We need a vertical CNC gear hobbing machine for shops that make slewing rings, mill gears and wind gearboxes. Their old machines still cut, but the operator sets the helix by hand and moves the hob along by hand when it dulls. I'd plan on 12 a year. We can sell at about €1.1 million, so the build cost has to stay under €600,000.

It must take gears up to 2.5 m across and module 20, with 18 t of gear and fixture on the table, and reach ISO grade 6. I want 1 m of vertical stroke on spur gears and 350 mm at 40 degrees of helix, either hand. The hob should reach 400 rpm and shift 400 mm by itself. Reckon with 7.5 kN average at the hob's rim at speeds up to 150 rpm, and peaks of 18 kN. Customers keep their tooling: BT50 arbors, hobs with an 80 mm bore (the big one is module 20, 310 across and 260 long), and 28 mm T-slot clamps. Blanks come in by crane from above, then the operator walks in to centre and clamps them, through an opening at least 800 mm wide.

Floor space is 7.5 by 5.2 m, height 5.2 m, and dry mass 45 t at most because of the foundations. Supply is 400 V three-phase with 85 kW available. It has to be CE marked. We're an ordinary heavy machine builder: machining large and small, fabrication, sheet metal, gear cutting, grinding and assembly in house, with foundries, forges, moulders, heat treaters and the usual catalogue suppliers within reach.

The designer's answer:

Sizes are in mm unless stated.

**What the gear and the cut ask for**

1. Design load. I take 20 kN at the hob in any direction, a little above the 18 kN peak. On a 310 hob the peak is 18 kN × 0.155 m = 2,790 N m; the average is 1,160 N m.

2. Swivel. The module 20 hob has a pitch diameter of 260, so its lead angle is asin(20/260) = 4.4 degrees. With a hob of the opposite hand, a 40 degree helix needs 44.4 degrees. The head gets 45 each way.

**Which mass moves**

3. The column feeds radially and the table stays put. A sliding table would carry 18 t of work plus its own base and drive, and the operator's deck would have to follow it. The column travels 1,100, which puts the hob's axis 440 to 1,540 from the table's axis.

4. Bed, table base and column are ribbed GJL-300 boxes with walls of about 40. A solid column of 1,550 × 1,400 × 2,655 would weigh about 41 t and use up nearly the whole mass limit. Bed and base are separate castings, joined by six M30 screws. Fourteen 100 kN wedges carry them: even all 58 t with work on the base's six would be 95 kN each on average.

5. X and Z run on roller packs, which need hard tracks, so 180 × 110 ways of hardened 42CrMo4 are screwed to the iron. The near way leads. On the far side, a nominal 5 shim behind each flank pack is ground at assembly to take up the width errors of ways and carrier.

6. The cost aim makes X and Z share one feed drive: feed box, 24:102 gears, 4.4 kW servo and 80 × 10 ball screw size. Force is 28 N m × 4.25 × 2π / 10 mm = 75 kN, taken as 65 after losses. On Z a 100/56 cylinder at 95 bar lifts 51 kN of an estimated 63 kN hanging weight.

**A table without backlash**

7. A single worm needs running clearance. At module 10 the teeth are cut with 0.4 of backlash, which is 0.7 at the rim of a 2.5 m gear: hopeless for grade 6. So two worms run on two 144-tooth bronze wheels. The upper drives; oil at 10 bar on the lower one's stepped piston (205/180) pulls it against the other flanks with 7.6 kN, or 5.4 kN m at the wheel. A direct torque motor would avoid gears, but wouldn't hold the table without power.

8. Gears and worms are 31CrMoV9, cut to size and nitrided. Leaving out flank grinding serves the cost aim; angle encoders on table and hob close the loop behind the gearing.

**Power for an interrupted cut**

9. A motor sized for the peak needs 2,790 N m × 15.7 rad/s = 44 kW. That would take the connected load from 75 to 97 kW, over the supply. I use 22 kW and let inertia carry the peaks. The first wheel gives about 3.3 kg m² and a flywheel on the same shaft adds 1.0.

10. The reduction is 26:125 helical, then 35:73 spur, together 10.03:1. One stage at module 6 with a 20-tooth pinion would need a wheel 1,200 across, while the whole gear case is 930 high. The first mesh reaches 25 m/s, so a shaft-driven pump sprays it.

**Holding the hob**

11. The spindle is case-hardened 20MnCr5 with a BT50 socket, on two double-row roller bearings and an angular contact pair. A bare 80 arbor with the hob's middle 330 from its flange would bend 0.57 under 20 kN. An outboard bracket with a bronze bush therefore carries the far end.

12. A worm of 116:1 swivels the head. Four spring clamps of 160 kN at radius 330 then grip it: 640 kN × 0.12 × 0.33 m = 25 kN m. Springs keep it clamped when oil pressure fails.

13. The shift slide travels 450 on plain steel ways, with scraped faces of its own. It moves seldom and slowly, and adjustable gibs and keepers take up its play.

**Blanks from above, people from the side**

14. The guard has no roof, so the crane can lower the blank. With the column back, a 2.5 m blank passes the hob by 135. A deck at 1,155, just under the table's 1,200, lets the operator stand beside the work.

15. The door stays locked by a spring until drive torque is off and monitors report hob and table at rest. There are four stop buttons.

**Making, at 12 a year**

- Large iron castings: milled foam patterns, which need no permanent tooling; stress relieved, then portal milled. Way seats are scraped.
- Table: cast face down, turned, then slotted for the 28 clamps.
- Worm wheels: CuSn12 rings, turned, teeth milled with a throat.
- Shafts and spindle: turned, with ground seats.
- Lids, brackets and stools: flame-cut S355 where a plate will do.
- Guard, hood and cabinet: laser-cut, folded sheet. Decks, stairs and rails: sheet and sawn box section, welded.
- Bought: motors, drives, ball screws, bearings, roller packs, clamps, hydraulics, chip conveyor and controls.

**Assembly**

1. Anchor the cable trays to the floor, set bed and base on their wedges, join them and fit the X ways.
2. Fit the worm housing, table bearing and table with its wheels; wind in both worms; fit gears and motor.
3. Lower the column, fit guide blocks and shims, then the X drive.
4. Fit the Z ways and hang the axial slide; fit its guides, Z drive and balance cylinder.
5. Fit the swivel body, its worm and the shift drive.
6. Build the head aside, mount it, fit keepers and gibs, then arbor, hob and outboard bracket.
7. Add hood, fluid units, guard, decks, platform and cabinet; pipe and wire, then close the hood's roof.
8. Align and cut a test gear.

**Check against the brief**

- 2.5 m gears: met; 170 to the nearest guard rail. Full depth at module 20 puts the hob's axis at 1,250 + 155 − 45 = 1,360, of 1,540.
- 18 t: not shown. The work alone puts 177 kN on the table bearing; its rating and life under work, table and cut have to be worked out before release.
- Grade 6: to be tested.
- Stroke: met. About 1,140 (1,000 asked) on spur gears with the head at the lead angle, and 390 (350 asked) at 44.4 degrees, the worse hand.
- 400 rpm: met at the hob, 4,500 / 10.03 = 449. The table's 5.17 rpm allows 400 only from 78 teeth up.
- Shift of 400: 450 of travel, but missed on the largest module 20 gears. On a spur gear at full depth the spindle barrel clears the blank only above about 110 of shift, leaving 320; steep helices leave less, how much is still to be worked out. Is that enough for the buyer, with the big hob 260 long? If not, the barrel must sit at least 80 further from the hob before release, which costs stiffness.
- 7.5 kN average: met; 1,330 N m / 0.155 m = 8.6 kN up to 150 rpm. Above that the motor's 22 kW is the limit.
- 18 kN peaks: to be tested for speed dip.
- Customers' tooling: met for the BT50 socket, 80 bore and 28 slots. Their arbors also need a sleeve with a 120 journal to run in the outboard bush, and must reach it; the buyer has to tell us their length.
- Opening: met; 937 at the lock's tongue, for 800. But once inside, the operator can't turn the table to centre the blank, as its torque is off; it still needs an enabling switch and a safely limited speed.
- Space: met; 6,686 × 4,653 × 4,398 high, in 7,500 × 5,200 × 5,200, and about 4,980 deep with cabinet doors open.
- Mass: met; the drawn pieces add up to about 40 t, of 45. To be weighed.
- Supply: met; 75 kW of 85. The main feed's 110 A × 400 V × √3 is 76 kVA.
- CE: missed so far. The open guard lets oil mist out. That harms lungs, so before release an extractor must be added to draw it off at the hob; its size has to be worked out within the 10 kW of supply left. The guard is also too low beside the platform: it ends 1,160 above the landing, and a 2.5 m gear turns about 600 behind the door, so an arm can reach over to it and chips can fly at a face. Before release the door and the wall along landing and stair must rise by 1,040, to 2,200 above the landing.
- Falls: the platform handrail stands the usual 1,100 above the landing; at 895 it would be 205 short. A toe board of 100 and the lower rail leave gaps of 460. Down the stair the handrail runs 994 above the nosings. At the landing's end a slot 203 wide is still open between the last post and the cabinet; before release a sheet 1,100 high, welded to that post, must close it. The hood's roof has neither ladder nor rail. A full rail would end 5,410 high and break the height limit, and on a roof 1,400 wide a harness line long enough to stand up with reaches over the edge, 3.2 m above the deck. So roof work is done from the railed basket of a boom lift.
- Cost: not costed; parts and hours have to be priced against the €600,000 before release. Shared feed drives and unground flanks serve it.

Weak spots still open:

- The hob's axis gets no lower than 700 above the table, so work stands on a fixture. At 44.4 degrees that lowest point rises by about 200 for one hand and 570 for the other. Whether the buyer's fixtures reach that high is to be asked.
- Only the controller, not a stop, limits Z when the head is swivelled. Its drive must get a safely limited position that follows the swivel angle.
- A force round a 2.5 m gear above 5.4 kN m / 1.25 m = 4.3 kN can lift the worm preload in roughing. The valve's full 16 bar would hold 7.0 kN, still under the 7.5 average, so the piston's step must grow.
- The clamps' 25 kN m covers the head's estimated 22.5 at full shift, but not a 20 kN cut as well, which acts 0.24 m off the swivel's axis and can add 4.8; the worm, held by its motor's brake, has to take the rest. To hold all 27.3 the clamps must give at least 173 kN each.

The changes named above are still open: the model has the spindle barrel at its present distance from the hob, the low guard beside the platform, the slot at the landing's end and the present clamps, preload piston and Z drive, and it has no mist extractor or enabling switch.

design.py (build123d, millimetres) builds the pieces and their assembly, and ends with product, the parts list, where each made piece names the folder of its shop programs. Its other words: bodies: what moves as one, the first standing still; joins: how the copies of a body hold; joints: a tree, each at 0 in the pose drawn; stops: copies that meet at the end of a range; couples: gears, screws, belts and cables; order: each copy with the way it comes from, and how far; show: about six seconds of the product at work; stands: false if it is held, hung or bolted down; mounted: what a wall, door or bench holds; carries: the load of its use; yearly: how many are made in a year; spec: the ratings, loads, sizes and flows of such a product; drives: what moves each axis; tools: tool points with their payload; harnesses: wires and cables with their ends, holds and runs, cut to length; fills: oil, gas, sand, potting or vacuum in a vessel, not drawn; tolerances: datums, sizes and fits that matter, by piece. Part 1 of 7:

FILE: design.py
"""Vertical six-axis CNC gear hobbing machine for work to 2,500 across.

The origin is on the floor under the table's axis. The column stands toward -x, the operator toward -y.
Each unit has its sizes, its pieces and its steps of assembly. A step that drives screws also notes their holes in the pieces that they pass and enter.
"""

import math
from collections import defaultdict, namedtuple
from contextlib import contextmanager
from dataclasses import dataclass, field, replace
from functools import cache, partial

from build123d import *


# ======================================================================== materials, finishes, standards
IRON, STEEL, ALLOY, CASE_STEEL = "cast iron GJL-300", "steel C45", "alloy steel 42CrMo4", "case-hardening steel 20MnCr5"
NITRIDING, PLATE, MILD, THIN = "nitriding steel 31CrMoV9", "structural steel S355", "mild steel S235", "steel DC01"
GALVANISED, BRONZE, ALUMINIUM = "galvanised steel DX51D", "bronze CuSn12", "aluminium 6061-T6"
LIGHT, GREY, SLATE, BLACK, RED, YELLOW = "#d9dad6 paint", "#8b8d8f paint", "#505152 paint", "#262627 paint", "#a81e24 paint", "#c9a93a paint"
BRIGHT, BLACKENED, ZINC = "steel", "blackened steel", "zinc steel"

PITCH = {4: 0.7, 5: 0.8, 6: 1, 8: 1.25, 10: 1.5, 12: 1.75, 16: 2, 20: 2.5, 24: 3, 30: 3.5}
TAP_DRILL = {4: 3.3, 5: 4.2, 6: 5, 8: 6.8, 10: 8.5, 12: 10.2, 16: 14, 20: 17.5, 24: 21, 30: 26.5}
CLEAR = {4: 4.5, 5: 5.5, 6: 6.6, 8: 9, 10: 11, 12: 13.5, 16: 17.5, 20: 22, 24: 26, 30: 33}
CLEAR_COARSE = {6: 7, 8: 10}  # ISO 273, for screws that stand far apart in sheet
CAP_HEAD = {4: (7, 3), 5: (8.5, 4), 6: (10, 5), 8: (13, 6), 10: (16, 8), 12: (18, 10), 16: (24, 14), 20: (30, 17), 24: (36, 19), 30: (45, 22)}  # ISO 4762: head, socket
HEX_NUT = {6: (10, 5.2), 8: (13, 6.8)}  # ISO 4032: across flats, high
SCREW_LENGTHS = (8, 10, 12, 16, 20, 25, 30, 35, 40, 45, 50, 55, 60, 65, 70, 80, 90, 100, 110, 120, 130, 140, 150, 160, 180, 200, 220, 240, 260, 280, 300)
KEYS = {35: (10, 8, 5), 48: (14, 9, 5.5), 50: (14, 9, 5.5), 55: (16, 10, 6), 70: (20, 12, 7.5), 80: (22, 14, 9), 110: (28, 16, 10)}  # DIN 6885: wide, high, deep in the shaft
TOOL_KEY, TOOL_KEY_ROOM = (18, 11, 7), 1.5  # DIN 138 / ISO 240 for a cutter's bore of 80: wide, high, deep in the arbor
G_QUARTER, G_HALF, G_ONE = (13.16, 1.337, 11.8), (20.96, 1.814, 19), (33.25, 2.309, 30.5)  # ISO 228: major, pitch, drill
KEY_ROOM, LEAD_IN, WAY_EDGE, PLUG_HEAD = 0.3, 1, 1.5, 9
CAST_EDGE, MILLED_EDGE = 5, 1  # chamfers where a hand meets the edge
PLAY, TIGHT, K5 = 0.04, 0.03, 0.012  # a running fit; a hub's seat; a bearing's seat
PRESSURE_ANGLE, DEDENDUM, BACKLASH, HOB_TIP = 20, 1.25, 0.04, 0.2  # the last three in modules; teeth are finish hobbed and nitrided, not ground

# ======================================================================== places and outlines
PX, NX, PY, NY, PZ, NZ = (1, 0, 0), (-1, 0, 0), (0, 1, 0), (0, -1, 0), (0, 0, 1), (0, 0, -1)
SIDES = NEAR, FAR = -1, 1
HERE, OVER = Location(), Rot(180, 0, 0)
CUT = Mode.SUBTRACT


def frame(at, z=PZ, x=None):
    return Plane(origin=at, x_dir=x or (PY if abs(Vector(z).X) > 0.9 else PX), z_dir=z).location


def listed(vector):
    return [round(c, 4) + 0.0 for c in vector]


def spot(place, *at):
    return (place * Pos(*at)).position


def along(place, way=PZ):
    return listed(spot(place, *way) - place.position)


def square_to(axis, at):
    """The plane across an axis; its own x and y are the next two axes."""
    z, x = {"X": (PX, PY), "Y": (PY, PZ), "Z": (PZ, PX)}[axis]
    return Plane(Vector(z) * at, x, z)


def span(middle, long):
    return middle - long / 2, middle + long / 2


def both(half):
    return -half, half


def sided(side, *values):
    return tuple(sorted(side * v for v in values))


def inset(between, by):
    return between[0] + by, between[1] - by


def mid(between):
    return sum(between) / 2


def extent(between):
    return between[1] - between[0]


def row(pitch, count, middle=0):
    return [middle + pitch * (k - (count - 1) / 2) for k in range(count)]


def spread(between, count):
    return row(extent(between) / (count - 1), count, mid(between))


def grid(*values):
    """All points with these x, y (and z); each is a number or several."""
    first = values[0] if isinstance(values[0], (tuple, list)) else [values[0]]
    return [(v, *rest) for v in first for rest in (grid(*values[1:]) if values[1:] else [()])]


def polar(radius, angle):
    return radius * math.cos(math.radians(angle)), radius * math.sin(math.radians(angle))


def circle_of(radius, count, start=0, z=0):
    return [(*polar(radius, start + 360 * k / count), z) for k in range(count)]


def hexagon(flats):
    return [p[:2] for p in circle_of(flats / math.sqrt(3), 6)]


def rectangle(us, vs, radius=0):
    return [(u, v, radius)[:3 if radius else 2] for u, v in ((us[0], vs[0]), (us[1], vs[0]), (us[1], vs[1]), (us[0], vs[1]))]


def mirrored(half):
    """An outline from its half on one side of the first axis."""
    return [*half, *[(u, -v, *radius) for u, v, *radius in reversed(half)]]


def outline(points):
    """A face from its corners (u, v) or, rounded, (u, v, radius)."""
    points = [tuple(p) for p in points]
    if sum(a[0] * b[1] - a[1] * b[0] for a, b in zip(points, points[1:] + points[:1])) < 0:
        points.reverse()
    corners, turns = [Vector(*p[:2]) for p in points], []
    for k, (corner, point) in enumerate(zip(corners, points)):
        if len(point) < 3 or not point[2]:
            turns.append([corner])
            continue
        back, on = ((corners[n % len(corners)] - corner).normalized() for n in (k - 1, k + 1))
        half = math.acos(back.dot(on)) / 2
        leg = point[2] / math.tan(half)
        turns.append([corner + back * leg, corner + (back + on).normalized() * point[2] * (1 / math.sin(half) - 1), corner + on * leg])
    edges = []
    for turn, following in zip(turns, turns[1:] + turns[:1]):
        edges += [Edge.make_three_point_arc(*turn)] if len(turn) > 1 else []
        edges += [Edge.make_line(turn[-1], following[0])] if (turn[-1] - following[0]).length > 1e-6 else []
    return Face(Wire(edges))


def beside(points, by, closed=False):
    """The corners of a line that runs so far to the left of this one; by may be a value for each stretch."""
    corners = [Vector(*p[:2]) for p in points]
    ways = [(b - a).normalized() for a, b in zip(corners, corners[1:] + corners[:closed])]
    offsets = by if isinstance(by, list) else [by] * len(ways)
    moved = []
    for k, corner in enumerate(corners):
        i, j = (k - 1, k) if closed else (max(k - 1, 0), min(k, len(ways) - 1))
        sine = ways[i].cross(ways[j]).Z
        shift = (ways[j] * offsets[i] - ways[i] * offsets[j]) / sine if abs(sine) > 1e-9 else Vector(PZ).cross(ways[i]) * offsets[i]
        moved.append(tuple(corner + shift)[:2])
    return moved


# ======================================================================== features, for use inside BuildPart
def prism(axis, between, *shapes, mode=Mode.ADD):
    """Outlines across an axis, extruded between two values on it."""
    plane = square_to(axis, min(between))
    extrude([plane * (s if isinstance(s, Face) else outline(s)) for s in shapes], abs(extent(between)), dir=plane.z_dir, mode=mode)


def block(xs, ys, zs, radius=0, mode=Mode.ADD):
    prism("Z", zs, rectangle(xs, ys, radius), mode=mode)


def sloped(floor, top, *shapes, mode=Mode.ADD):
    """Upright outlines between two planes, which needn't be level."""
    with BuildPart() as slab:
        prism("Z", (floor.origin.Z - 500, top.origin.Z + 500), *shapes)
        split(bisect_by=floor, keep=Keep.TOP)
        split(bisect_by=top, keep=Keep.BOTTOM)
    add(slab.part, mode=mode)


def disc(d, at=(0, 0)):
    return Pos(*at[:2]) * Face(Wire.make_circle(d / 2))


def rod(axis, between, d, *centres, mode=Mode.ADD):
    prism(axis, between, *[disc(d, at) for at in centres or [(0, 0)]], mode=mode)


def turned(points, axis="Z", mode=Mode.ADD):
    """A half section of (radius, place on the axis), revolved."""
    revolve((Plane.XZ if axis == "Z" else Plane.YX) * outline(points), Axis.Z if axis == "Z" else Axis.X, mode=mode)


def stepped(start, *steps):
    """The outside of a shaft from steps (diameter, up to), with a lead-in at both ends."""
    points = [p for (d, to), at in zip(steps, [start, *(to for _, to in steps)]) for p in ((d / 2, at), (d / 2, to))]
    (r0, z0), (r1, z1) = points[0], points[-1]
    return [(0, z0), (r0 - LEAD_IN, z0), (r0, z0 + LEAD_IN), *points[1:-1], (r1, z1 - LEAD_IN), (r1 - LEAD_IN, z1), (0, z1)]


def bore_wall(d, between):
    """The inside of a hub, from the top down, with a lead-in at both ends."""
    return [(d / 2 + LEAD_IN, between[1]), (d / 2, between[1] - LEAD_IN), (d / 2, between[0] + LEAD_IN), (d / 2 + LEAD_IN, between[0])]


def key_seat(d, long, middle, section=None):
    wide, _, deep = section or KEYS[d]
    prism("X", (d / 2 - deep, d / 2 + 1), rectangle(span(0, wide), span(middle, long), wide / 2), mode=CUT)


def keyed_bore(d, between, section=None, room=KEY_ROOM):
    wide, high, deep = section or KEYS[d]
    turned([(0, between[0]), (0, between[1]), *bore_wall(d, between)], mode=CUT)
    block((0, d / 2 - deep + high + room), span(0, wide), between, mode=CUT)


def folded(axis, between, line, t):
    """Sheet that lies to the left of a line across the axis; a corner's third value is its inside radius, else one thickness."""
    near, far = [line[0][:2]], beside(line, t)
    for k, (a, b, c) in enumerate(zip(line, line[1:], line[2:]), 1):
        left, radius = (b[0] - a[0]) * (c[1] - b[1]) > (b[1] - a[1]) * (c[0] - b[0]), b[2] if len(b) > 2 else t
        near.append((*b[:2], radius + t * left))
        far[k] = (*far[k], radius + t * (not left))
    prism(axis, between, [*near, line[-1][:2], *reversed(far)])


def tray(corners, flanges, t):
    """Sheet on z = 0 inside anticlockwise corners, with a flange of that height (or none) folded up from each side."""
    flat = [Vector(*p) for p in beside(corners, [2 * t * bool(high) for high in flanges], closed=True)]
    prism("Z", (0, t), [(p.X, p.Y) for p in flat])
    for a, b, high in zip(flat, flat[1:] + flat[:1], flanges):
        if high:
            way = (b - a).normalized()
            section = outline([(0, 0), (0, t), (-t, t, t), (-t, high), (-2 * t, high), (-2 * t, 0, 2 * t)])
            extrude(Plane(a + way * t, Vector(PZ).cross(way), way) * section, (b - a).length - 2 * t, dir=way)


@dataclass
class Holes:
    """Like holes; each mouth's z points out of the metal. thread: (major, pitch, deep), and d is then the drill; counterbore: (across, deep).

    slot: how much longer it is along the mouth's x."""
    d: float
    depth: float
    mouths: list = field(default_factory=list, compare=False)
    through: bool = False
    thread: tuple = None
    fit: bool = False
    countersunk: bool = False
    counterbore: tuple = None
    slot: float = 0


HOLES = defaultdict(list)  # of each piece, in its own coordinates


def sink(name):
    """Drills the holes that the steps of assembly have noted for this piece."""
    for holes in HOLES[name]:
        mouth = holes.counterbore or (holes.thread and (holes.thread[0], holes.thread[2])) or (holes.d, holes.depth)
        wall = [(mouth[0] / 2, 0), (mouth[0] / 2, -mouth[1]), *([(holes.d / 2, -mouth[1]), (holes.d / 2, -holes.depth)] if holes.depth > mouth[1] else [])]
        drill = Solid.revolve(Plane.XZ * outline([(0, 0), *wall, (0, -holes.depth)]), 360, Axis.Z)
        if holes.slot:
            wide, narrow = (Solid.extrude(outline(rectangle(span(0, d + holes.slot), span(0, d), d / 2)), (0, 0, -deep)) for d, deep in (mouth, (holes.d, holes.depth)))
            drill = wide + narrow if holes.counterbore else narrow
        add([place * drill for place in holes.mouths], mode=CUT)


# ======================================================================== the parts list and the order of assembly
Copy = namedtuple("Copy", "piece place body")
PIECES, SHAPES, COPIES = {}, {}, {}
JOINS, JOINTS, STOPS, COUPLES, DRIVES, MOUNTED, ORDER, REAMED_TOGETHER = [], [], [], [], [], [], [], []
BENCHES = [ORDER]


def made(name, material, finish, function, *sizes):
    PIECES[name] = {"folder": name.lower().replace(" ", "_"), "material": material, "finish": finish}
    SHAPES[name] = partial(function, *sizes)
    return name


def bought(name, sold_as, function, *sizes, material="steel", finish=BRIGHT, **more):
    PIECES[name] = {"bought": sold_as, "material": material, "finish": finish, **more}
    SHAPES[name] = partial(function, *sizes)
    return name


def thread(d, pitch, between, male=True):
    return {"male": male, "d": d, "pitch": pitch, "from": [0, 0, between[0]], "to": [0, 0, between[1]]}


@cache
def shape(name):
    return SHAPES[name]()


def copies(name):
    return [copy.place * shape(name) for copy in COPIES.values() if copy.piece == name]


def new_copy(piece, place, body):
    name = f"{piece}-{sum(copy.piece == piece for copy in COPIES.values()) + 1}"
    COPIES[name] = Copy(piece, place, body)
    return name


def step(names, way, travel):
    """way: where it comes from, or a list of moves from its place outward."""
    BENCHES[-1].append({"put": names, **({"path": [listed(move) for move in way]} if isinstance(way, list) and not isinstance(way[0], (int, float)) else {"from": listed(way), "travel": travel})})
    return names


def put(piece, place, body="frame", way=PZ, travel=300, **joins):
    """One copy; joins name the copies that it is welded to, pressed on and so forth."""
    name, = step([new_copy(piece, place, body)], way, travel)
    for kind, others in joins.items():
        JOINS.extend([name, other, kind] for other in ([others] if isinstance(others, str) else others))
    return name


def put_unit(pieces, place, bodies, way=PZ, travel=300):
    """The parts of a bought unit; place may be one for each."""
    places = place if isinstance(place, list) else [place] * len(pieces)
    return step([new_copy(*each) for each in zip(pieces, places, bodies)], way, travel)


@contextmanager
def built_aside(name, way=PZ, travel=300):
    BENCHES.append([])
    yield
    steps = BENCHES.pop()
    BENCHES[-1].append({"group": name, "steps": steps})
    step(["@" + name], way, travel)


def wound_in(lead, place):
    """What was put last turns about the place's axis as it comes in."""
    BENCHES[-1][-1].update(lead=lead, at=listed(place.position))


def note_holes(piece, holes, mouths):
    if holes not in HOLES[piece]:
        HOLES[piece].append(replace(holes, mouths=[]))
    known = HOLES[piece][HOLES[piece].index(holes)].mouths
    for mouth in mouths:
        middle = spot(mouth, 0, 0, -holes.depth / 2)
        if all((spot(other, 0, 0, -holes.depth / 2) - middle).length > 0.01 for other in known):
            known.append(mouth)


def hole(piece, d, depth, points, way=PZ, **kind):
    """Holes in a piece's own coordinates, open toward way."""
    note_holes(piece, Holes(d, depth, **kind), [frame(p, way) for p in points])


def bore_through(copy, d, t, place):
    """A hole in a sheet; the place lies on its face, and its z points out of it."""
    note_holes(COPIES[copy].piece, Holes(d, t, through=True), [COPIES[copy].place.inverse() * place])


def port(piece, size, depth, at, way, bore=None):
    """bore: a narrower drilling goes on from the thread to that depth."""
    hole(piece, size[2], 22 if bore else depth, [at], way, thread=(*size[:2], 16))
    if bore:
        hole(piece, bore, depth, [at], way)


def cap_screw(d, long):
    return bought(f"Screw M{d}x{long}", f"ISO4762 M{d}x{long}", make_screw, d, long, finish=BLACKENED)


def screw(d, place, points, way, through, into=None, sunk=0, wall=0, deep=1.5, via=None, aside=None, slot=0, clear=CLEAR):
    """Cap screws whose heads look toward way, at points of a place. through: (copy, thickness) from the head on. They enter a blind thread
    deep diameters, or a wall that is tapped through, or, with nothing to go into, a nut. sunk: the depth of the counterbore.

    They are brought in from the side by via, or each from outside their circle by aside (in x and y). slot: the first piece is slotted by so much."""
    grip, pitch, body = sum(t for _, t in through), PITCH[d], COPIES[through[0][0]].body
    long = next(n for n in SCREW_LENGTHS if n >= grip - sunk + (wall or (deep * d if into else HEX_NUT[d][1] + 2 * pitch)) - 0.1)
    seats, down = [place * frame(p, way) for p in points], 0
    layers = [(copy, t, Holes(clear[d], round(t, 3), through=True, counterbore=(CAP_HEAD[d][0] + 2, sunk) if sunk and not k else None, slot=0 if k else slot))
              for k, (copy, t) in enumerate(through)]
    tapped = wall or math.ceil(long + sunk - grip + 2 * pitch)
    for copy, t, holes in [*layers, (into, 0, Holes(TAP_DRILL[d], wall or math.ceil(tapped + 3 * pitch), through=bool(wall), thread=(d, pitch, tapped)))]:
        if copy:
            note_holes(COPIES[copy].piece, holes, [COPIES[copy].place.inverse() * seat * Pos(0, 0, -down) for seat in seats])
        down += t
    names = [new_copy(cap_screw(d, long), seat * Pos(0, 0, -sunk), body) for seat in seats]
    for name, at in zip(names, points if aside else []):
        step([name], [Vector(along(seats[0])) * (long + 2), along(place, (*map(math.copysign, aside, at), 0))], 0)
    if not aside:
        step(names, [along(seats[0], (0, 0, long + sunk + 2)), via] if via else along(seats[0]), long + sunk + 2)
    if not into:
        nut = bought(f"Nut M{d}", f"ISO4032 M{d}", make_nut, d, finish=ZINC)
        step([new_copy(nut, seat * Pos(0, 0, -grip) * OVER, body) for seat in seats], [along(seats[0], (0, 0, -long)), via] if via else along(seats[0], NZ), long)
    return names


def sealant(*faces):
    """Anaerobic flange sealant between two machined faces, and on the threads of their screws."""
    JOINS.append([*faces, "glue"])


def joint(name, kind, on, at, axis, moves=None, **more):
    JOINTS.append({"name": name, "type": kind, "on": on, "moves": moves or name, "at": listed(at), "axis": listed(axis), **more})


def couple(follows, drive, ratio, *between, **more):
    COUPLES.append({"follows": follows, "drive": drive, "ratio": ratio, "between": list(between), **more})


def drive(name, motor, rated, peak, speed, brake):
    DRIVES.append({"joint": name, "by": motor, "rated": rated, "peak": peak, "speed": speed, "brake": brake})


# ======================================================================== plain shapes, gears and worms
def make_plate(name, corners, t, *openings):
    with BuildPart() as plate:
        prism("Z", (0, t), corners)
        if openings:
            prism("Z", (0, t), *openings, mode=CUT)
        sink(name)
    return plate.part


def make_tray(name, corners, flanges, t, *openings):
    with BuildPart() as panel:
        tray(corners, flanges, t)
        if openings:
            prism("Z", (0, t), *openings, mode=CUT)
        sink(name)
    return panel.part


def make_folded(name, line, between, t):
    """The line is in y and z."""
    with BuildPart() as sheet:
        folded("X", between, line, t)
        sink(name)
    return sheet.part


def make_tube(name, section, long, start=0, end=0):
    """Box section (along x, along y, wall) from z = 0; a mitre rises toward +x."""
    w, h, wall = section
    with BuildPart() as tube:
        block(span(0, w), span(0, h), (-w, long + w), wall)
        block(span(0, w - 2 * wall), span(0, h - 2 * wall), (-w, long + w), mode=CUT)
        rises = [w * math.tan(math.radians(mitre)) for mitre in (start, end)]
        prism("Y", both(h), [(-rises[0], -w), (long - rises[1], -w), (long + rises[1], w), (rises[0], w)], mode=Mode.INTERSECT)
        sink(name)
    return tube.part


def make_block(name, xs, ys, zs, radius=0):
    with BuildPart() as body:
        block(xs, ys, zs, radius)
        sink(name)
    return body.part


def make_ring(bore, outside, long, name=None, edge=LEAD_IN / 2):
    with BuildPart() as ring:
        turned(rectangle((bore / 2, outside / 2), (0, long)))
        if edge:
            chamfer(ring.edges().filter_by(GeomType.CIRCLE), edge)
        sink(name)
    return ring.part


def make_turned(name, section):
    with BuildPart() as piece:
        turned(section)
        sink(name)
    return piece.part


def plate(name, finish, corners, t, *openings, material=MILD):
    return made(name, material, finish, make_plate, name, corners, t, *openings)


def panel(name, finish, corners, flanges, t, *openings, material=THIN):
    return made(name, material, finish, make_tray, name, corners, flanges, t, *openings)


def bent(name, finish, line, between, t, material=THIN):
    return made(name, material, finish, make_folded, name, line, between, t)


def tube(name, finish, section, long, *mitres):
    return made(name, MILD, finish, make_tube, name, section, long, *mitres)


def round_piece(name, material, finish, section):
    return made(name, material, finish, make_turned, name, section)


def mitred_run(names, finish, section, corners, normal):
    """Tubes from corner to corner in one plane, mitred where they meet: (piece, place) of each."""
    corners = [Vector(p) for p in corners]
    ways = [(b - a).normalized() for a, b in zip(corners, corners[1:])]
    halves = [0, *(math.degrees(math.atan2(a.cross(b).dot(Vector(normal)), a.dot(b))) / 2 for a, b in zip(ways, ways[1:])), 0]
    return [(tube(name, finish, section, (b - a).length, halves[k], -halves[k + 1]), frame(a, way, Vector(normal).cross(way)))
            for k, (name, a, b, way) in enumerate(zip(names, corners, corners[1:], ways))]


def pitch_d(module, teeth, helix=0):
    return module * teeth / math.cos(math.radians(helix))


def gear_face(module, teeth, helix=0):
    """Involute teeth across the axis, one of them on +x, with the root fillets that the hob's rounded tips leave."""
    across = pitch_d(module, 1, helix)
    pitch, alpha = across * teeth / 2, math.atan(math.tan(math.radians(PRESSURE_ANGLE)) * across / module)
    base, root, tip = pitch * math.cos(alpha), pitch - DEDENDUM * module, pitch + module
    involute = lambda angle: math.tan(angle) - angle
    half = lambda r: math.degrees((math.pi / 2 - BACKLASH) / teeth + involute(alpha) - involute(math.acos(min(1, base / r))))

    def under_hob(slope, corner=HOB_TIP * module):
        rolled = (pitch - root - corner) / math.tan(slope)
        x, y = rolled + corner * math.cos(slope), root + corner * (1 - math.sin(slope))
        centre = (math.pi / 2 - BACKLASH) * across / 2 + (pitch - root - corner) * math.tan(alpha) + corner / math.cos(alpha)
        return math.hypot(x, y), math.degrees((centre + rolled) / pitch - math.atan2(x, y))

    foot, edges = [under_hob(slope) for slope in spread((math.pi / 2, alpha), 5)], []
    flank = [foot[-1], *[(r, half(r)) for r in (foot[-1][0] + (tip - foot[-1][0]) * (k / 6) ** 1.5 for k in range(1, 7))]]
    for k in range(teeth):
        at = 360 * k / teeth
        edges += [Edge.make_spline([Vector(polar(r, at + side * angle)) for r, angle in curve]) for curve in (foot, flank) for side in SIDES]
        edges.append(Edge.make_three_point_arc(*[polar(tip, at + side * half(tip)) for side in (-1, 0, 1)]))
        edges.append(Edge.make_three_point_arc(*[polar(root, at + a) for a in (foot[0][1], 180 / teeth, 360 / teeth - foot[0][1])]))
    return Face(Wire(edges))


def make_gear(module, teeth, wide, shaft):
    with BuildPart() as gear:
        prism("Z", (0, wide), gear_face(module, teeth))
        keyed_bore(shaft, (0, wide))
    return gear.part


def make_helical_gear(module, teeth, wide, shaft, helix):
    """A tooth crosses +x in the middle of its face; a positive helix is right-handed."""
    twist = math.degrees(2 * wide * math.tan(math.radians(helix)) / pitch_d(module, teeth, helix))
    with BuildPart() as gear:
        add(Solid.extrude_linear_with_rotation(Rot(0, 0, -twist / 2) * gear_face(module, teeth, helix), (0, 0, 0), (0, 0, wide), twist))
        keyed_bore(shaft, (0, wide))
    return gear.part


def in_mesh(place, teeth, at, other_teeth):
    """The place of a gear at a point, turned so that it meshes with the one that is placed."""
    x, y, z = spot(place.inverse(), *at)
    toward = math.degrees(math.atan2(y, x))
    return place * Pos(x, y, z) * Rot(0, 0, toward + 180 + (180 + toward * teeth) / other_teeth)


WormPair = namedtuple("WormPair", "module teeth d long wide")  # the worm's pitch diameter and length, the wheel's width


def worm_centres(pair):
    return (pair.module * pair.teeth + pair.d) / 2


def worm_gap(module, d, radius):
    """Half the width of a worm's groove at a radius."""
    return math.pi * module / 4 + (radius - d / 2) * math.tan(math.radians(PRESSURE_ANGLE))


def worm_groove(pair, radius=0):
    """Single start, right hand; it crosses +x at z = 0. radius: in the corners of its root."""
    lead, root, tip = math.pi * pair.module, pair.d / 2 - DEDENDUM * pair.module, pair.d / 2 + pair.module
    turns = math.ceil(pair.long / 2 / lead + 0.5)
    section = Plane.XZ * outline(mirrored([(r, worm_gap(pair.module, pair.d, r), corner) for r, corner in ((root, radius), (tip + 1, 0))]))
    groove = sweep(section, Edge.make_helix(lead, lead, pair.d / 2), is_frenet=True, mode=Mode.PRIVATE)
    for k in range(-turns - 1, turns):
        add(Pos(0, 0, (k + 0.25) * lead) * Rot(0, 0, 90) * groove, mode=CUT, clean=False)


def make_worm(pair, shaft):
    with BuildPart() as worm:
        rod("Z", span(0, pair.long), pair.d + 2 * pair.module)
        worm_groove(pair)
        keyed_bore(shaft, span(0, pair.long))
    return worm.part


def wheel_rim(pair):
    """The rim of a worm wheel from below upward, as (radius, z): its throat follows the worm's root."""
    throat, outside = pair.d / 2 - pair.module, pair.module * (pair.teeth + 3.5) / 2
    reach = math.degrees(math.acos((worm_centres(pair) - outside) / throat))
    return [(outside, -pair.wide / 2), *[(worm_centres(pair) - r, z) for r, z in (polar(throat, a) for a in spread(both(reach), 7))], (outside, pair.wide / 2)]


def wheel_gap(pair, z):
    """The room that the worm's thread sweeps out of its wheel at a height z, as the two roll together."""
    m, centres, pitch = pair.module, worm_centres(pair), pair.module * pair.teeth / 2
    root = centres - math.sqrt((pair.d / 2 + DEDENDUM * m) ** 2 - z * z)

    def flank(radius, side):
        def swept(angle):
            x, y = centres - radius * math.cos(angle), radius * math.sin(angle)
            thick = math.pi * m / 2 - worm_gap(m, pair.d, math.hypot(x, z)) + BACKLASH * m / 2
            return side * (angle - (y - m / 2 * math.atan2(z, x)) / pitch) + thick / pitch
        return Vector(*polar(radius, side * math.degrees(max(map(swept, spread(both(math.acos(min(1, root / radius))), 201))))), z)

    left, right = ([flank(root + (pitch + 2.2 * m - root) * (k / 6) ** 1.5, side) for k in range(7)] for side in SIDES)
    return Wire([Edge.make_spline(left, parameters=list(range(7))), Edge.make_line(left[-1], right[-1]),
                 Edge.make_spline(right[::-1], parameters=list(range(7))), Edge.make_line(right[0], left[0])])


def make_worm_wheel(name, pair, hub):
    """Throated, so that the teeth wrap the worm and bear along a line; a tooth stands on +x. hub: the rest of the half section."""
    gap = Solid.make_loft([wheel_gap(pair, z) for z in spread(span(0, pair.wide + 1), 7)])
    pitch = Solid.revolve(Plane.XZ * outline([*wheel_rim(pair), *hub]), 360 / pair.teeth, Axis.Z).rotate(Axis.Z, -180 / pair.teeth) - gap
    skin = [face for face in pitch.faces() if face.geom_type != GeomType.PLANE or abs(face.normal_at().Z) > 0.5]
    ring = Solid(Shell([Rot(0, 0, 360 * (k + 0.5) / pair.teeth) * face for k in range(pair.teeth) for face in skin]))
    with BuildPart() as wheel:
        add(ring)
        sink(name)
    return wheel.part


# ======================================================================== standard parts and drive units
Thrust = namedtuple("Thrust", "bore hub long outside thick circle screw nut")  # a combined axial and radial roller bearing with a flange
Motor = namedtuple("Motor", "sold_as square long flange spigot circle screw shaft out key kg")
BallNut = namedtuple("BallNut", "d body long flange thick circle screw kg")
Coupling = namedtuple("Coupling", "piece torque outside screw seat")
THRUST_60, THRUST_40 = Thrust(60, 95, 70, 150, 40, 125, 10, 25), Thrust(40, 66, 50, 105, 30, 86, 8, 20)
LOCK_NUT = {40: (62, 20, 1.5), 42: (65, 21, 2), 60: (90, 25, 2), 70: (105, 28, 2), 80: (110, 28, 2), 100: (130, 26, 2), 120: (155, 28, 2)}  # outside, long, pitch
B22206, B6212, NU212, B30212, B7024, NN3020, NN3024 = (30, 62, 20), (60, 110, 22), (60, 110, 22), (60, 110, 23.75), (120, 180, 28), (100, 150, 37), (120, 180, 46)
BORE_TAPER, SCREW_LEAD = 1 / 12, 10
CUTTING_FORCE, FEED_FORCE, SHIFT_FORCE = 20000, 65000, 38000  # N
FEED_SERVO = Motor("AC servo motor 180 flange, 400 V 4.4 kW, 28 N m, with brake, absolute encoder and shaft seal", 180, 330, 18, 114.3, 200, 12, 35, 79, 45, 28)
TABLE_SERVO = Motor("AC servo motor 220 flange, 400 V 15 kW, 95 N m, with absolute encoder, oil-tight flange and shaft seal", 220, 480, 20, 200, 235, 12, 55, 110, 50, 75)
HOB_MOTOR = Motor("AC spindle motor 400 V 22 kW, 140 N m, 4500 rpm, with encoder", 260, 840, 20, 250, 300, 16, 48, 110, 56, 150)
SWIVEL_SERVO = Motor("AC servo motor 400 V 4.4 kW with brake, absolute encoder and planetary gearbox 142, 20:1, 540 N m", 180, 470, 16, 130, 165, 10, 35, 56, 0, 42)
SHIFT_SERVO = Motor("AC servo motor 400 V 3 kW with brake, absolute encoder and planetary gearbox 115, 5:1", 130, 430, 14, 110, 130, 8, 35, 56, 0, 22)
SPIGOT_HIGH, SOCKET = 4, (28, 12, 60)  # a motor's sockets: across, high, apart
TERMINAL_BOX = (66, both(70), (-270, -130))
FEED_NUT, SHIFT_NUT = BallNut(80, 105, 170, 145, 30, 125, 12, 8), BallNut(50, 75, 120, 110, 18, 93, 10, 3)
COUPLING_BORE, COUPLING_LONG, COUPLING_HUBS = 35, 80, (15, 65)
SHIFT_COUPLING, SWIVEL_COUPLING = Coupling("Coupling", 300, 80, (8, 30), (26, 14)), Coupling("Swivel coupling", 600, 100, (12, 40), (33, 16))
DOWEL, NIPPLE_THREAD, SQUEEZE = (12, 40), (8, 1, 7), 0.2  # the thread: major, pitch, drill; an O-ring's squeeze, of its cord
PACK, PACK_SCREWS, PACK_CORNER = (160, 44, 30 - PLAY / 2), both(68), 6
FRONT_PACK = (206, 52, 8)  # long, wide, let into the column's sole
PACK_LONG = {"Roller pack": PACK[0], "Front roller pack": FRONT_PACK[0]}
PACK_SHIM, PACK_GROOVE = 5, 50  # the shim is ground at assembly, to between 4.2 and 5.8; the width of its groove
WEDGE = (200, 120, 100)
STOP, STOP_SCREWS = (80, 56, 45), both(20)
SCALE, SCALE_HEAD, SPAR_SLOT = (1350, 35, 48), (110, 35, 31), 6
WIPER = (10, 170, 70)


def make_screw(d, long):
    head, socket = CAP_HEAD[d]
    with BuildPart() as bolt:
        turned([(0, -long), (d / 2 - 0.6, -long), (d / 2, 0.6 - long), (d / 2, 0), (head / 2, 0), (head / 2, 0.9 * d), (0.45 * head, d), (0, d)])
        prism("Z", (0.45 * d, d), hexagon(socket), mode=CUT)
    return bolt.part


def make_nut(d):
    flats, high = HEX_NUT[d]
    return make_plate(None, hexagon(flats), high, disc(d))


def make_key(d, long, section):
    wide, high, deep = section
    with BuildPart() as parallel_key:
        prism("X", (d / 2 - deep, d / 2 - deep + high), rectangle(span(0, wide), span(0, long), wide / 2))
    return parallel_key.part


def make_o_ring(bore, cord):
    with BuildPart() as ring:
        Torus((bore + cord) / 2, cord / 2)
    return ring.part


def make_plug(size, bore=0):
    with BuildPart() as screw_plug:
        rod("Z", (-12, 0), size[0])
        prism("Z", (0, PLUG_HEAD), [p[:2] for p in circle_of(0.75 * size[0], 6)])
        if bore:
            rod("Z", (-12, PLUG_HEAD), bore, mode=CUT)
    return screw_plug.part


def make_coupling(size):
    """Each hub is slit, and drawn shut by a screw."""
    (d, _), (x, y) = size.screw, size.seat
    with BuildPart() as coupling:
        add(make_ring(COUPLING_BORE, size.outside, COUPLING_LONG))
        for z in COUPLING_HUBS:
            block((0, size.outside), both(1), span(z, 30), mode=CUT)
            rod("Y", (y, size.outside), CAP_HEAD[d][0] + 1, (z, x), mode=CUT)
            rod("Y", (0, y), CLEAR[d], (z, x), mode=CUT)
            rod("Y", (-size.outside, 0), d, (z, x), mode=CUT)
    return coupling.part


def make_nipple(stem):
    with BuildPart() as nipple:
        turned([(0, -6), (4, -6), (4, 0), (4.4, 0), (4.4, stem + 3), (2.3, stem + 5), (2.3, stem + 7), (3.25, stem + 8), (2, stem + 10), (0, stem + 10)])
        prism("Z", (stem, stem + 3), hexagon(9))
    return nipple.part


def motor_sockets(motor):
    """Power and encoder; the slim motor has them at its rear end, and the spindle motor on its terminal box."""
    if motor is HOB_MOTOR:
        return [frame(((motor.square + TERMINAL_BOX[0]) / 2, y, TERMINAL_BOX[2][1] + SOCKET[1])) for y in span(0, SOCKET[2])]
    if motor is SHIFT_SERVO:
        return [frame((0, y, -motor.long - SOCKET[1]), NZ) for y in span(0, SOCKET[2])]
    return [frame((motor.square / 2 + SOCKET[1], y, 60 - motor.long), PX) for y in span(0, SOCKET[2])]


def make_motor_case(name, motor):
    half, neck = motor.square / 2, motor.circle - CAP_HEAD[motor.screw][0] - 12
    with BuildPart() as case:
        block(both(half), both(half), (-motor.flange, 0), 12)
        rod("Z", (-120, -motor.flange), min(neck, motor.square - 10))
        block(both(half), both(half), (-motor.long, -120), 20)
        rod("Z", (0, SPIGOT_HIGH), motor.spigot - PLAY)
        rod("Z", (-100, SPIGOT_HIGH), motor.shaft + 0.1, mode=CUT)
        if motor is HOB_MOTOR:  # its terminal box, and the seam of its fan cowl
            block((half, half + TERMINAL_BOX[0]), *TERMINAL_BOX[1:])
            prism("Z", span(270 - motor.long, 8), outline(rectangle(both(half + 1), both(half + 1))) - outline(rectangle(both(half - 4), both(half - 4), 16)), mode=CUT)
        for socket in motor_sockets(motor):
            extrude(socket * disc(SOCKET[0]), -SOCKET[1])
        sink(name)
    return case.part


def make_shaft(name, section, *keys):
    with BuildPart() as shaft:
        turned(section)
        for seat in keys:
            key_seat(*seat)
        sink(name)
    return shaft.part


def key(shaft, d, long, middle, section=None, path=None):
    _, place, body = COPIES[shaft]
    wide, high, _ = section = section or KEYS[d]
    piece = bought(f"Key {d} x {long}", f"parallel key DIN 6885 A {wide} x {high} x {long}", make_key, d, long, section)
    return put(piece, place * Pos(0, 0, middle), body, path or along(place, PX), 20, press=shaft)


def lock_nut(d, place, body):
    outside, long, pitch = LOCK_NUT[d]
    piece = bought(f"Lock nut M{d}", f"precision lock nut M{d} x {pitch} with locking pins", make_ring, d, outside, long, finish=BLACKENED, threads=[thread(d, pitch, (0, long), False)])
    return put(piece, place, body, along(place), 120)


def bearing(name, sold_as, size, place, shaft, body, way, travel=150, taper=0, cone=0):
    """Pressed on its shaft; gives the outer ring. A taper bore is widest at z = 0; cone: how much the race widens along z."""
    bore, outside, wide = size
    race = bore / 2 + 0.16 * (outside - bore)
    inner = bought(f"{name} inner ring", sold_as, make_turned, None, [((bore + taper * wide) / 2, 0), (race - cone / 2, 0), (race + cone / 2, wide), (bore / 2, wide)])
    outer = bought(f"{name} outer ring", sold_as, make_turned, None, [(race + (PLAY - cone) / 2, 0), *grid(outside / 2, (0, wide)), (race + (PLAY + cone) / 2, wide)])
    rings = put_unit([inner, outer], place, [COPIES[shaft].body, body], way, travel)
    JOINS.append([rings[0], shaft, "press"])
    return rings[1]


def thrust_bearing(size, seat, shaft, housing):
    """Screwed on a seat, and drawn against the shaft's shoulder by a lock nut."""
    name, sold_as = f"Thrust bearing {size.bore}", f"combined axial and radial roller bearing {size.bore} x {size.outside} with flange and seals"
    hub, (low, top) = size.hub / 2, span(size.thick / 2, size.long)
    waist = [(hub, -PLAY / 2), (hub - 8, -PLAY / 2), (hub - 8, size.thick + PLAY / 2), (hub, size.thick + PLAY / 2)]
    inner = bought(f"{name} inner ring", sold_as, make_turned, None, [(size.bore / 2, low), (hub, low), *waist, (hub, top), (size.bore / 2, top)])
    outer = bought(f"{name} outer ring", sold_as, make_ring, size.hub - 16 + PLAY, size.outside - PLAY, size.thick, f"{name} outer ring", 0)
    rings = put_unit([inner, outer], seat, [COPIES[shaft].body, COPIES[housing].body], along(seat), 200)
    JOINS.append([rings[0], shaft, "press"])
    screw(size.screw, seat, circle_of(size.circle / 2, 6, 30, size.thick), PZ, [(rings[1], size.thick)], housing, deep=1.25)
    lock_nut(size.bore, seat * Pos(0, 0, top), COPIES[shaft].body)


def shaft_seal(bore, outside, place, housing):
    piece = bought(f"Shaft seal {bore}", f"shaft seal {bore} x {outside} x 12", make_ring, bore, outside, 12, material="rubber NBR", finish="black rubber")
    return put(piece, place, COPIES[housing].body, along(place), 400, press=housing)


def dowels(place, points, way, through, t, into):
    """They locate a piece of thickness t, and lie half in each. It is aligned and screwed down first, and their holes are reamed through both pieces."""
    (d, long), pair = DOWEL, [COPIES[through].piece, COPIES[into].piece]
    if pair not in REAMED_TOGETHER:
        REAMED_TOGETHER.append(pair)
    piece = bought("Dowel pin", f"hardened dowel pin with pulling thread ISO 8735, {d} m6 x {long}", make_turned, None, stepped(-long / 2, (d + K5, long / 2)))
    for mouth in (place * frame(at, way) for at in points):
        note_holes(COPIES[through].piece, Holes(d, t, through=True, fit=True), [COPIES[through].place.inverse() * mouth])
        note_holes(COPIES[into].piece, Holes(d, long / 2 + 4, fit=True), [COPIES[into].place.inverse() * mouth * Pos(0, 0, -t)])
        put(piece, mouth * Pos(0, 0, -t), COPIES[into].body, along(mouth), t + long / 2 + 2, press=[through, into])


def face_ring(bore, cord, mouth, on):
    """An O-ring in a recess round a passage; the face that is screwed on squeezes it."""
    piece = bought(f"O-ring {bore}", f"ORING {bore}x{cord}", make_o_ring, bore, cord, material="rubber NBR", finish="black rubber")
    put(piece, mouth * Pos(0, 0, -recess_depth(cord) / 2), COPIES[on].body, along(mouth), 20)


def recess_depth(cord):
    return round(cord * (1 - SQUEEZE), 1)


def grease_nipple(on, at, way, depth, stem=0):
    """At a point of that piece's own coordinates; stem: the length of its extension."""
    (piece, place, body), (d, pitch, drill) = COPIES[on], NIPPLE_THREAD
    hole(piece, drill, depth, [at], way, thread=(d, pitch, 8))
    name = bought("Long grease nipple" if stem else "Grease nipple", "grease nipple DIN 71412 A, M8 x 1" + f", on an extension {stem} long" * bool(stem), make_nipple, stem,
                  finish=ZINC, threads=[thread(d, pitch, (0, -6))])
    put(name, place * frame(at, way, Plane(at, z_dir=way).x_dir), body, along(place, way), stem + 20)


def nut_nipple(size, nut, angle=0, stem=0):
    """In the port on the rim of a ball nut's flange."""
    grease_nipple(nut, (*polar(size.flange / 2, angle), size.thick / 2), (*polar(1, angle), 0), (size.flange - size.d) / 2 + 1, stem)


def plug(name, sold_as, housing, at, way, depth):
    """G1/2, at a point of the housing's own coordinates."""
    piece, place, body = COPIES[housing]
    port(piece, G_HALF, depth, at, way)
    bought(name, sold_as, make_plug, G_HALF, finish=ZINC, threads=[thread(*G_HALF[:2], (0, -12))])
    return put(name, place * frame(at, way), body, along(place, way), 20)


FILLER, DRAIN, SIGHT_GLASS = ("Filler plug", "filler and breather plug G1/2"), ("Drain plug", "magnetic drain plug G1/2"), ("Sight glass", "oil sight glass G1/2")


def motor_unit(name, motor, place, body, rotor, finish=BLACK, shaft_place=None):
    """Case and shaft; the flange lies on z = 0, and the shaft points along z."""
    seat = [(motor.shaft, motor.key, motor.out - 6 - motor.key / 2)] if motor.key else []
    case = bought(f"{name} case", motor.sold_as, make_motor_case, f"{name} case", motor, finish=finish, grams=960 * motor.kg)
    shaft = bought(f"{name} shaft", motor.sold_as, make_shaft, None, stepped(PLAY - 100, (motor.shaft + TIGHT * bool(seat), motor.out)), *seat)
    parts = put_unit([case, shaft], [place, shaft_place or place], [body, rotor], along(place, NZ), motor.out + 20)
    for sizes in seat:
        key(parts[1], *sizes)
    return parts


def motor_screws(motor, case, into, aside=(70, 70), **how):
    screw(motor.screw, COPIES[case].place, circle_of(motor.circle / 2, 4, 45, -motor.flange), NZ, [(case, motor.flange)], into, aside=aside, **how)


def ball_screw(axis, size, section, place, nut_at, carried, threads, *keys):
    """Screw and nut; the nut's flange bears at nut_at, with its body toward -z."""
    sold_as, r = f"ground ball screw {size.d} x {SCREW_LEAD} with preloaded nut and wipers, {section[-1][1] - section[0][1]:g} long", size.d / 2 + PLAY
    spindle = bought(f"{axis} ball screw", sold_as, make_shaft, None, section, *keys, threads=threads)
    nut = bought(f"{axis} ball nut", sold_as, make_turned, f"{axis} ball nut",
                 [(r, -size.long), ((size.body - PLAY) / 2, -size.long), ((size.body - PLAY) / 2, 0), (size.flange / 2, 0), (size.flange / 2, size.thick), (r, size.thick)], grams=1000 * size.kg)
    parts = put_unit([spindle, nut], [place, place * Pos(0, 0, nut_at)], [f"{axis.lower()} screw", carried], along(place), nut_at - section[0][1] + 100)
    return parts


def nut_screws(size, nut, into):
    screw(size.screw, COPIES[nut].place, circle_of(size.circle / 2, 6, 30, size.thick), PZ, [(nut, size.thick)], into)


def roller_pack(place, carrier, shimmed=False):
    """Its back lies on z = 0, and it rolls along x."""
    plan, under = (span(0, PACK[0]), span(0, PACK[1])), []
    if shimmed:
        shim = plate("Pack shim", BRIGHT, rectangle(*plan, PACK_CORNER), PACK_SHIM, material=PLATE)
        under.append((put(shim, place * Pos(0, 0, -PACK_SHIM), COPIES[carrier].body, along(place), 60), PACK_SHIM))
    piece = bought("Roller pack", "linear roller bearing pack 160 x 44, 120 kN, on its preload wedge", make_block, "Roller pack", *plan, (0, PACK[2]), PACK_CORNER)
    pack = put(piece, place, COPIES[carrier].body, along(place), 60)
    screw(8, place, grid(PACK_SCREWS, 0, PACK[2]), PZ, [(pack, PACK[2]), *under], carrier, sunk=12, deep=2 if shimmed else 1.5)
    return pack


def front_pack(place, carrier):
    """It is let into the carrier's face at z = 0, and stands out as far as the other packs."""
    long, wide, deep = FRONT_PACK
    piece = bought("Front roller pack", "linear roller bearing pack 206 x 52 x 38, 270 kN", make_block, "Front roller pack", span(0, long), span(0, wide), (-deep, PACK[2]), PACK_CORNER)
    pack = put(piece, place, COPIES[carrier].body, along(place), 60)
    screw(8, place, grid(PACK_SCREWS, 0, PACK[2]), PZ, [(pack, deep + PACK[2])], carrier, sunk=12)


def wiper(place, carrier):
    """On a carrier's end, which looks along x; its lip runs on the way at z = 0."""
    piece = bought("Way wiper", "way wiper 170 wide, polyurethane lip on a steel back", make_block, "Way wiper", (0, WIPER[0]), span(0, WIPER[1]), (0.1, WIPER[2]), finish=BLACK)
    strip = put(piece, place, COPIES[carrier].body, along(place, PX), 30)
    screw(6, place, grid(WIPER[0], both(30), WIPER[2] - 18), PX, [(strip, WIPER[0])], carrier)


def end_stop(place, on):
    stop = put(made("End stop", STEEL, BLACKENED, make_block, "End stop", span(0, STOP[0]), span(0, STOP[1]), (0, STOP[2]), 3), place, COPIES[on].body, along(place), 100)
    screw(16, place, grid(STOP_SCREWS, 0, STOP[2]), PZ, [(stop, STOP[2])], on, sunk=17)
    return stop


def linear_scale(place, on):
    piece = bought("Linear scale", "absolute inductive linear scale on its spar, 1350 long", make_block, "Linear scale", span(0, SCALE[0]), span(0, SCALE[1]), (0, SCALE[2]),
                   material="aluminium", finish="aluminium", grams=4000)
    spar = put(piece, place, COPIES[on].body, along(place), 100)
    screw(6, place, grid(row(600, 3), 0, SCALE[2]), PZ, [(spar, SCALE[2])], on, sunk=30, slot=SPAR_SLOT)


def reading_head(place, on):
    piece = bought("Reading head", "reading head for an absolute inductive scale, 5 V", make_block, "Reading head", span(0, SCALE_HEAD[0]), span(0, SCALE_HEAD[1]), (0, SCALE_HEAD[2]),
                   material="aluminium", finish="aluminium", grams=200)
    head = put(piece, place, COPIES[on].body, along(place), 60)
    screw(6, place, grid(both(25), 0, SCALE_HEAD[2]), PZ, [(head, SCALE_HEAD[2])], on, sunk=10)
    return head


def angle_encoder(name, bore, place, on, rotor):
    """Gives its case and its hollow shaft, which is pushed onto what it measures."""
    sold_as, high = f"absolute angle encoder, hollow shaft {bore} with tolerance ring, 5 V", 35
    case = bought(f"{name} case", sold_as, make_ring, bore + 16 + PLAY, 150, high, f"{name} case", material="aluminium", finish=BLACK, grams=1200)
    hub = bought(f"{name} hub", sold_as, make_ring, bore, bore + 16, high - 2)
    parts = put_unit([case, hub], [place, place * Pos(0, 0, 2)], [COPIES[on].body, rotor], along(place), 100)
    screw(5, place, circle_of(67, 3, 15, high), PZ, [(parts[0], high)], on)
    return parts


# ======================================================================== ways, guide blocks and feed boxes of the X and Z axes
WAY_Y, WAY_WIDE, WAY_HIGH, WAY_ROWS, WAY_PITCH = 610, 180, 110, (-65, 15), 180  # the rows of screws count outward from the way's middle
WAY_SEAT, WAY_SHOULDER = (WAY_Y - WAY_WIDE / 2, 645), (30, 15)
PACK_Y, PACK_ROOM = 585, 30
CARRIER_HALF = WAY_Y + WAY_WIDE / 2 + PACK_ROOM
GUIDE_LONG, GUIDE_THICK, GUIDE_TOP, GUIDE_REACH, GUIDE_HOOK = 310, 60, 120, 80, (-190, -WAY_HIGH - PACK_ROOM)
FEED_MODULE, FEED_TEETH, FEED_WIDE = 3, (24, 102), (50, 45)
FEED_CENTRES = FEED_MODULE * sum(FEED_TEETH) / 2
FEED_BOX_X, FEED_BOX_HALF, FEED_BOX_HIGH, FEED_FLOOR, FEED_LID = (-330, 190), 190, 190, 50, 20
FEED_FOOT_X, FEED_FOOT_HALF, FEED_FOOT_SCREWS = (-330, -120), 255, grid((-290, -170), both(225), FEED_FLOOR)
FEED_WALL, FEED_DOWELS, FEED_LEVEL = 24, ((-260, -170), (120, 170)), (-120, 155)  # the filler sets the level, whether the box stands (x) or lies (z)
FEED_SHOULDER = FEED_FLOOR + (THRUST_60.thick - THRUST_60.long) / 2
FEED_GEAR_Z = 138
FEED_KEY = (50, 40, FEED_GEAR_Z + FEED_WIDE[1] / 2)
FEED_END = [(FEED_NUT.d, FEED_SHOULDER), (THRUST_60.bore, FEED_GEAR_Z), (FEED_KEY[0] + TIGHT, FEED_GEAR_Z + FEED_WIDE[1] + 2)]

FEED_THREAD = thread(60, LOCK_NUT[60][2], (FEED_SHOULDER + THRUST_60.long - 3, FEED_GEAR_Z))


def make_way(name, size):
    long, wide, high = size
    with BuildPart() as bar:
        block(span(0, long), span(0, wide), (0, high))
        chamfer(bar.edges().filter_by(Axis.X), WAY_EDGE)
        sink(name)
    return bar.part


def guide_block_casting():
    """Along x; it bears on its carrier at y = 0, and the way's face is z = 0."""
    with BuildPart() as guide:
        prism("X", span(0, GUIDE_LONG), [(0, GUIDE_TOP), (0, GUIDE_HOOK[1]), (-GUIDE_REACH, GUIDE_HOOK[1]), (-GUIDE_REACH, GUIDE_HOOK[0]),
                                         (GUIDE_THICK, GUIDE_HOOK[0], 8), (GUIDE_THICK, GUIDE_TOP, 8)])
    return guide.part


def pack_groove():
    """As (y, z)."""
    return rectangle(both(PACK_SHIM), span(-WAY_HIGH / 2, PACK_GROOVE))


def make_far_guide_block():
    with BuildPart() as guide:
        add(guide_block_casting())
        prism("X", span(0, GUIDE_LONG), pack_groove(), mode=CUT)
        sink("Far guide block")
    return guide.part


def feed_box_outline():
    return rectangle(FEED_BOX_X, both(FEED_BOX_HALF), 50)


def feed_box_casting():
    with BuildPart() as case:
        prism("Z", (0, FEED_BOX_HIGH), feed_box_outline())
        block(FEED_FOOT_X, both(FEED_FOOT_HALF), (0, FEED_FLOOR), 15)
        block(inset(FEED_BOX_X, FEED_WALL), both(FEED_BOX_HALF - FEED_WALL), (FEED_FLOOR, FEED_BOX_HIGH), 120, CUT)
    return case.part


def make_machined(name, casting):
    with BuildPart() as piece:
        add(casting())
        sink(name)
    return piece.part


def cast(name, finish, casting):
    return made(name, IRON, finish, make_machined, name, casting)


def gear(name, module, teeth, wide, shaft, *helix):
    return made(name, NITRIDING, BRIGHT, make_helical_gear if helix else make_gear, module, teeth, wide, shaft, *helix)


def main_way(name, long, place, on):
    """The place's y points away from the machine's middle."""
    way = put(made(name, ALLOY, BRIGHT, make_way, name, (long, WAY_WIDE, WAY_HIGH)), place, COPIES[on].body, along(place), 200)
    count = 2 * int((long / WAY_PITCH - 0.5) / 2) + 1
    screw(16, place, [(x, WAY_ROWS[k % 2], WAY_HIGH) for k, x in enumerate(row(WAY_PITCH, count))], PZ, [(way, WAY_HIGH)], on, sunk=18)
    return way


def guide_block(place, carrier, side):
    """One pack runs on the way's flank and one behind it, so that the guide is preloaded every way.

    The near way leads. On the far side the flank's pack lies on a shim, which takes up what the widths of ways and carrier differ by."""
    piece = made("Far guide block", IRON, GREY, make_far_guide_block) if side == FAR else cast("Guide block", GREY, guide_block_casting)
    with built_aside(f"guide block {len(COPIES)}", along(place, PY), 150):
        guide = put(piece, place, COPIES[carrier].body)
        roller_pack(place * Pos(0, -PACK_ROOM - 26, GUIDE_HOOK[1]), guide)
        roller_pack(place * frame((0, 0, -WAY_HIGH / 2), NY), guide, shimmed=side == FAR)
    screw(20, place, grid(both(105), GUIDE_THICK, (54, 96)), PY, [(guide, GUIDE_THICK)], carrier, sunk=21)
    return guide


def feed_drive(axis, place, on, spindle):
    """The box with the screw's fixed bearing, a spur pair that dips in fluid grease, and the servo; gives the motor."""
    body, turning, rotor = COPIES[on].body, COPIES[spindle].body, f"{axis} motor"
    case = put(cast("Feed box", LIGHT, feed_box_casting), place, body, along(place), 250)
    screw(24, place, FEED_FOOT_SCREWS, PZ, [(case, FEED_FLOOR)], on)
    thrust_bearing(THRUST_60, place * Pos(0, 0, FEED_FLOOR), spindle, case)
    key(spindle, *FEED_KEY, path=[Vector(along(place, PX)) * 20, Vector(along(place)) * 200])
    wheel_place = place * Pos(0, 0, FEED_GEAR_Z)
    wheel = put(gear("Feed gear", FEED_MODULE, FEED_TEETH[1], FEED_WIDE[1], FEED_KEY[0]), wheel_place, turning, along(place), 100, press=spindle)
    lid = put(plate("Feed box lid", LIGHT, feed_box_outline(), FEED_LID, material=PLATE), place * Pos(0, 0, FEED_BOX_HIGH), body, along(place), 100)
    sealant(lid, case)
    screw(10, place, grid(inset(FEED_BOX_X, 32), both(FEED_BOX_HALF - 32), FEED_BOX_HIGH + FEED_LID), PZ, [(lid, FEED_LID)], case)
    dowels(place, [(*at, FEED_BOX_HIGH + FEED_LID) for at in FEED_DOWELS], PZ, lid, FEED_LID, case)
    flange = place * Pos(-FEED_CENTRES, 0, FEED_BOX_HIGH + FEED_LID)
    meshed = in_mesh(wheel_place, FEED_TEETH[1], flange.position, FEED_TEETH[0]) * OVER
    with built_aside(rotor, along(place), 100):
        motor = motor_unit("Feed motor", FEED_SERVO, flange * Rot(0, 0, 180) * OVER, body, rotor, shaft_place=meshed)
        pinion = put(gear("Feed pinion", FEED_MODULE, FEED_TEETH[0], FEED_WIDE[0], FEED_SERVO.shaft), meshed * Pos(0, 0, FEED_SERVO.out - 4 - FEED_WIDE[0]), rotor,
                     along(meshed), 100, press=motor[1])
    sealant(motor[0], lid)
    motor_screws(FEED_SERVO, motor[0], lid, wall=FEED_LID)
    plug(*FILLER, case, (FEED_LEVEL[0], -FEED_BOX_HALF, FEED_LEVEL[1]), NY, FEED_WALL + 2)
    plug(*DRAIN, case, (FEED_BOX_X[0], 0, FEED_FLOOR + 12), NX, FEED_WALL + 2)
    joint(turning, "hinge", body, place.position, along(place))
    joint(rotor, "hinge", body, flange.position, along(place))
    couple(rotor, turning, -FEED_TEETH[1] / FEED_TEETH[0], pinion, wheel)
    drive(f"{axis} axis", motor, FEED_FORCE, 2 * FEED_FORCE, 50, True)
    return motor


hole("Feed box", THRUST_60.hub + 5, FEED_FLOOR, [(0, 0, FEED_FLOOR)], through=True)
hole("Feed box lid", FEED_SERVO.spigot, FEED_LID, [(-FEED_CENTRES, 0, FEED_LID)], through=True, fit=True)

# ======================================================================== bed and table base
WALL, FOOT = 40, (WEDGE[2], WEDGE[2] + 60)
BED_X, BED_HALF, BED_TOP, BED_FOOT, BED_BAYS = (-4100, -1150), WAY_SEAT[1], 940, 800, 5
PAD_TOP, BED_END = BED_TOP + 10, (80, 280, 1070)  # the rear end carries the feed box: thick, half wide, top
JOINT_FLANGE, JOINT_TOP = 60, 800
BED_WEDGES, BASE_WEDGES = grid((-3950, -3300, -2400, -1500), both(735)), grid((-1030, -700, 700), both(865))
X_WAY_X, X_WAY_TOP, X_RANGE, X_SCREW_Z = (-3950, -1200), BED_TOP + WAY_HIGH, (-250, 850), 1190
COLUMN_X = (-3660, -2110)
LUG_LONG, LUG_Y = 110, -320  # the column's lugs: one meets the stops, the other carries the reading head
X_STOPS = [COLUMN_X[0] + X_RANGE[0] - STOP[0] / 2, COLUMN_X[0] + LUG_LONG + X_RANGE[1] + STOP[0] / 2]
X_SCALE = COLUMN_X[0] + LUG_LONG / 2 + mid(X_RANGE)
BRACKET_X, BRACKET_HALF, BRACKET_FOOT = (-2230, -2070), 130, (200, 45)
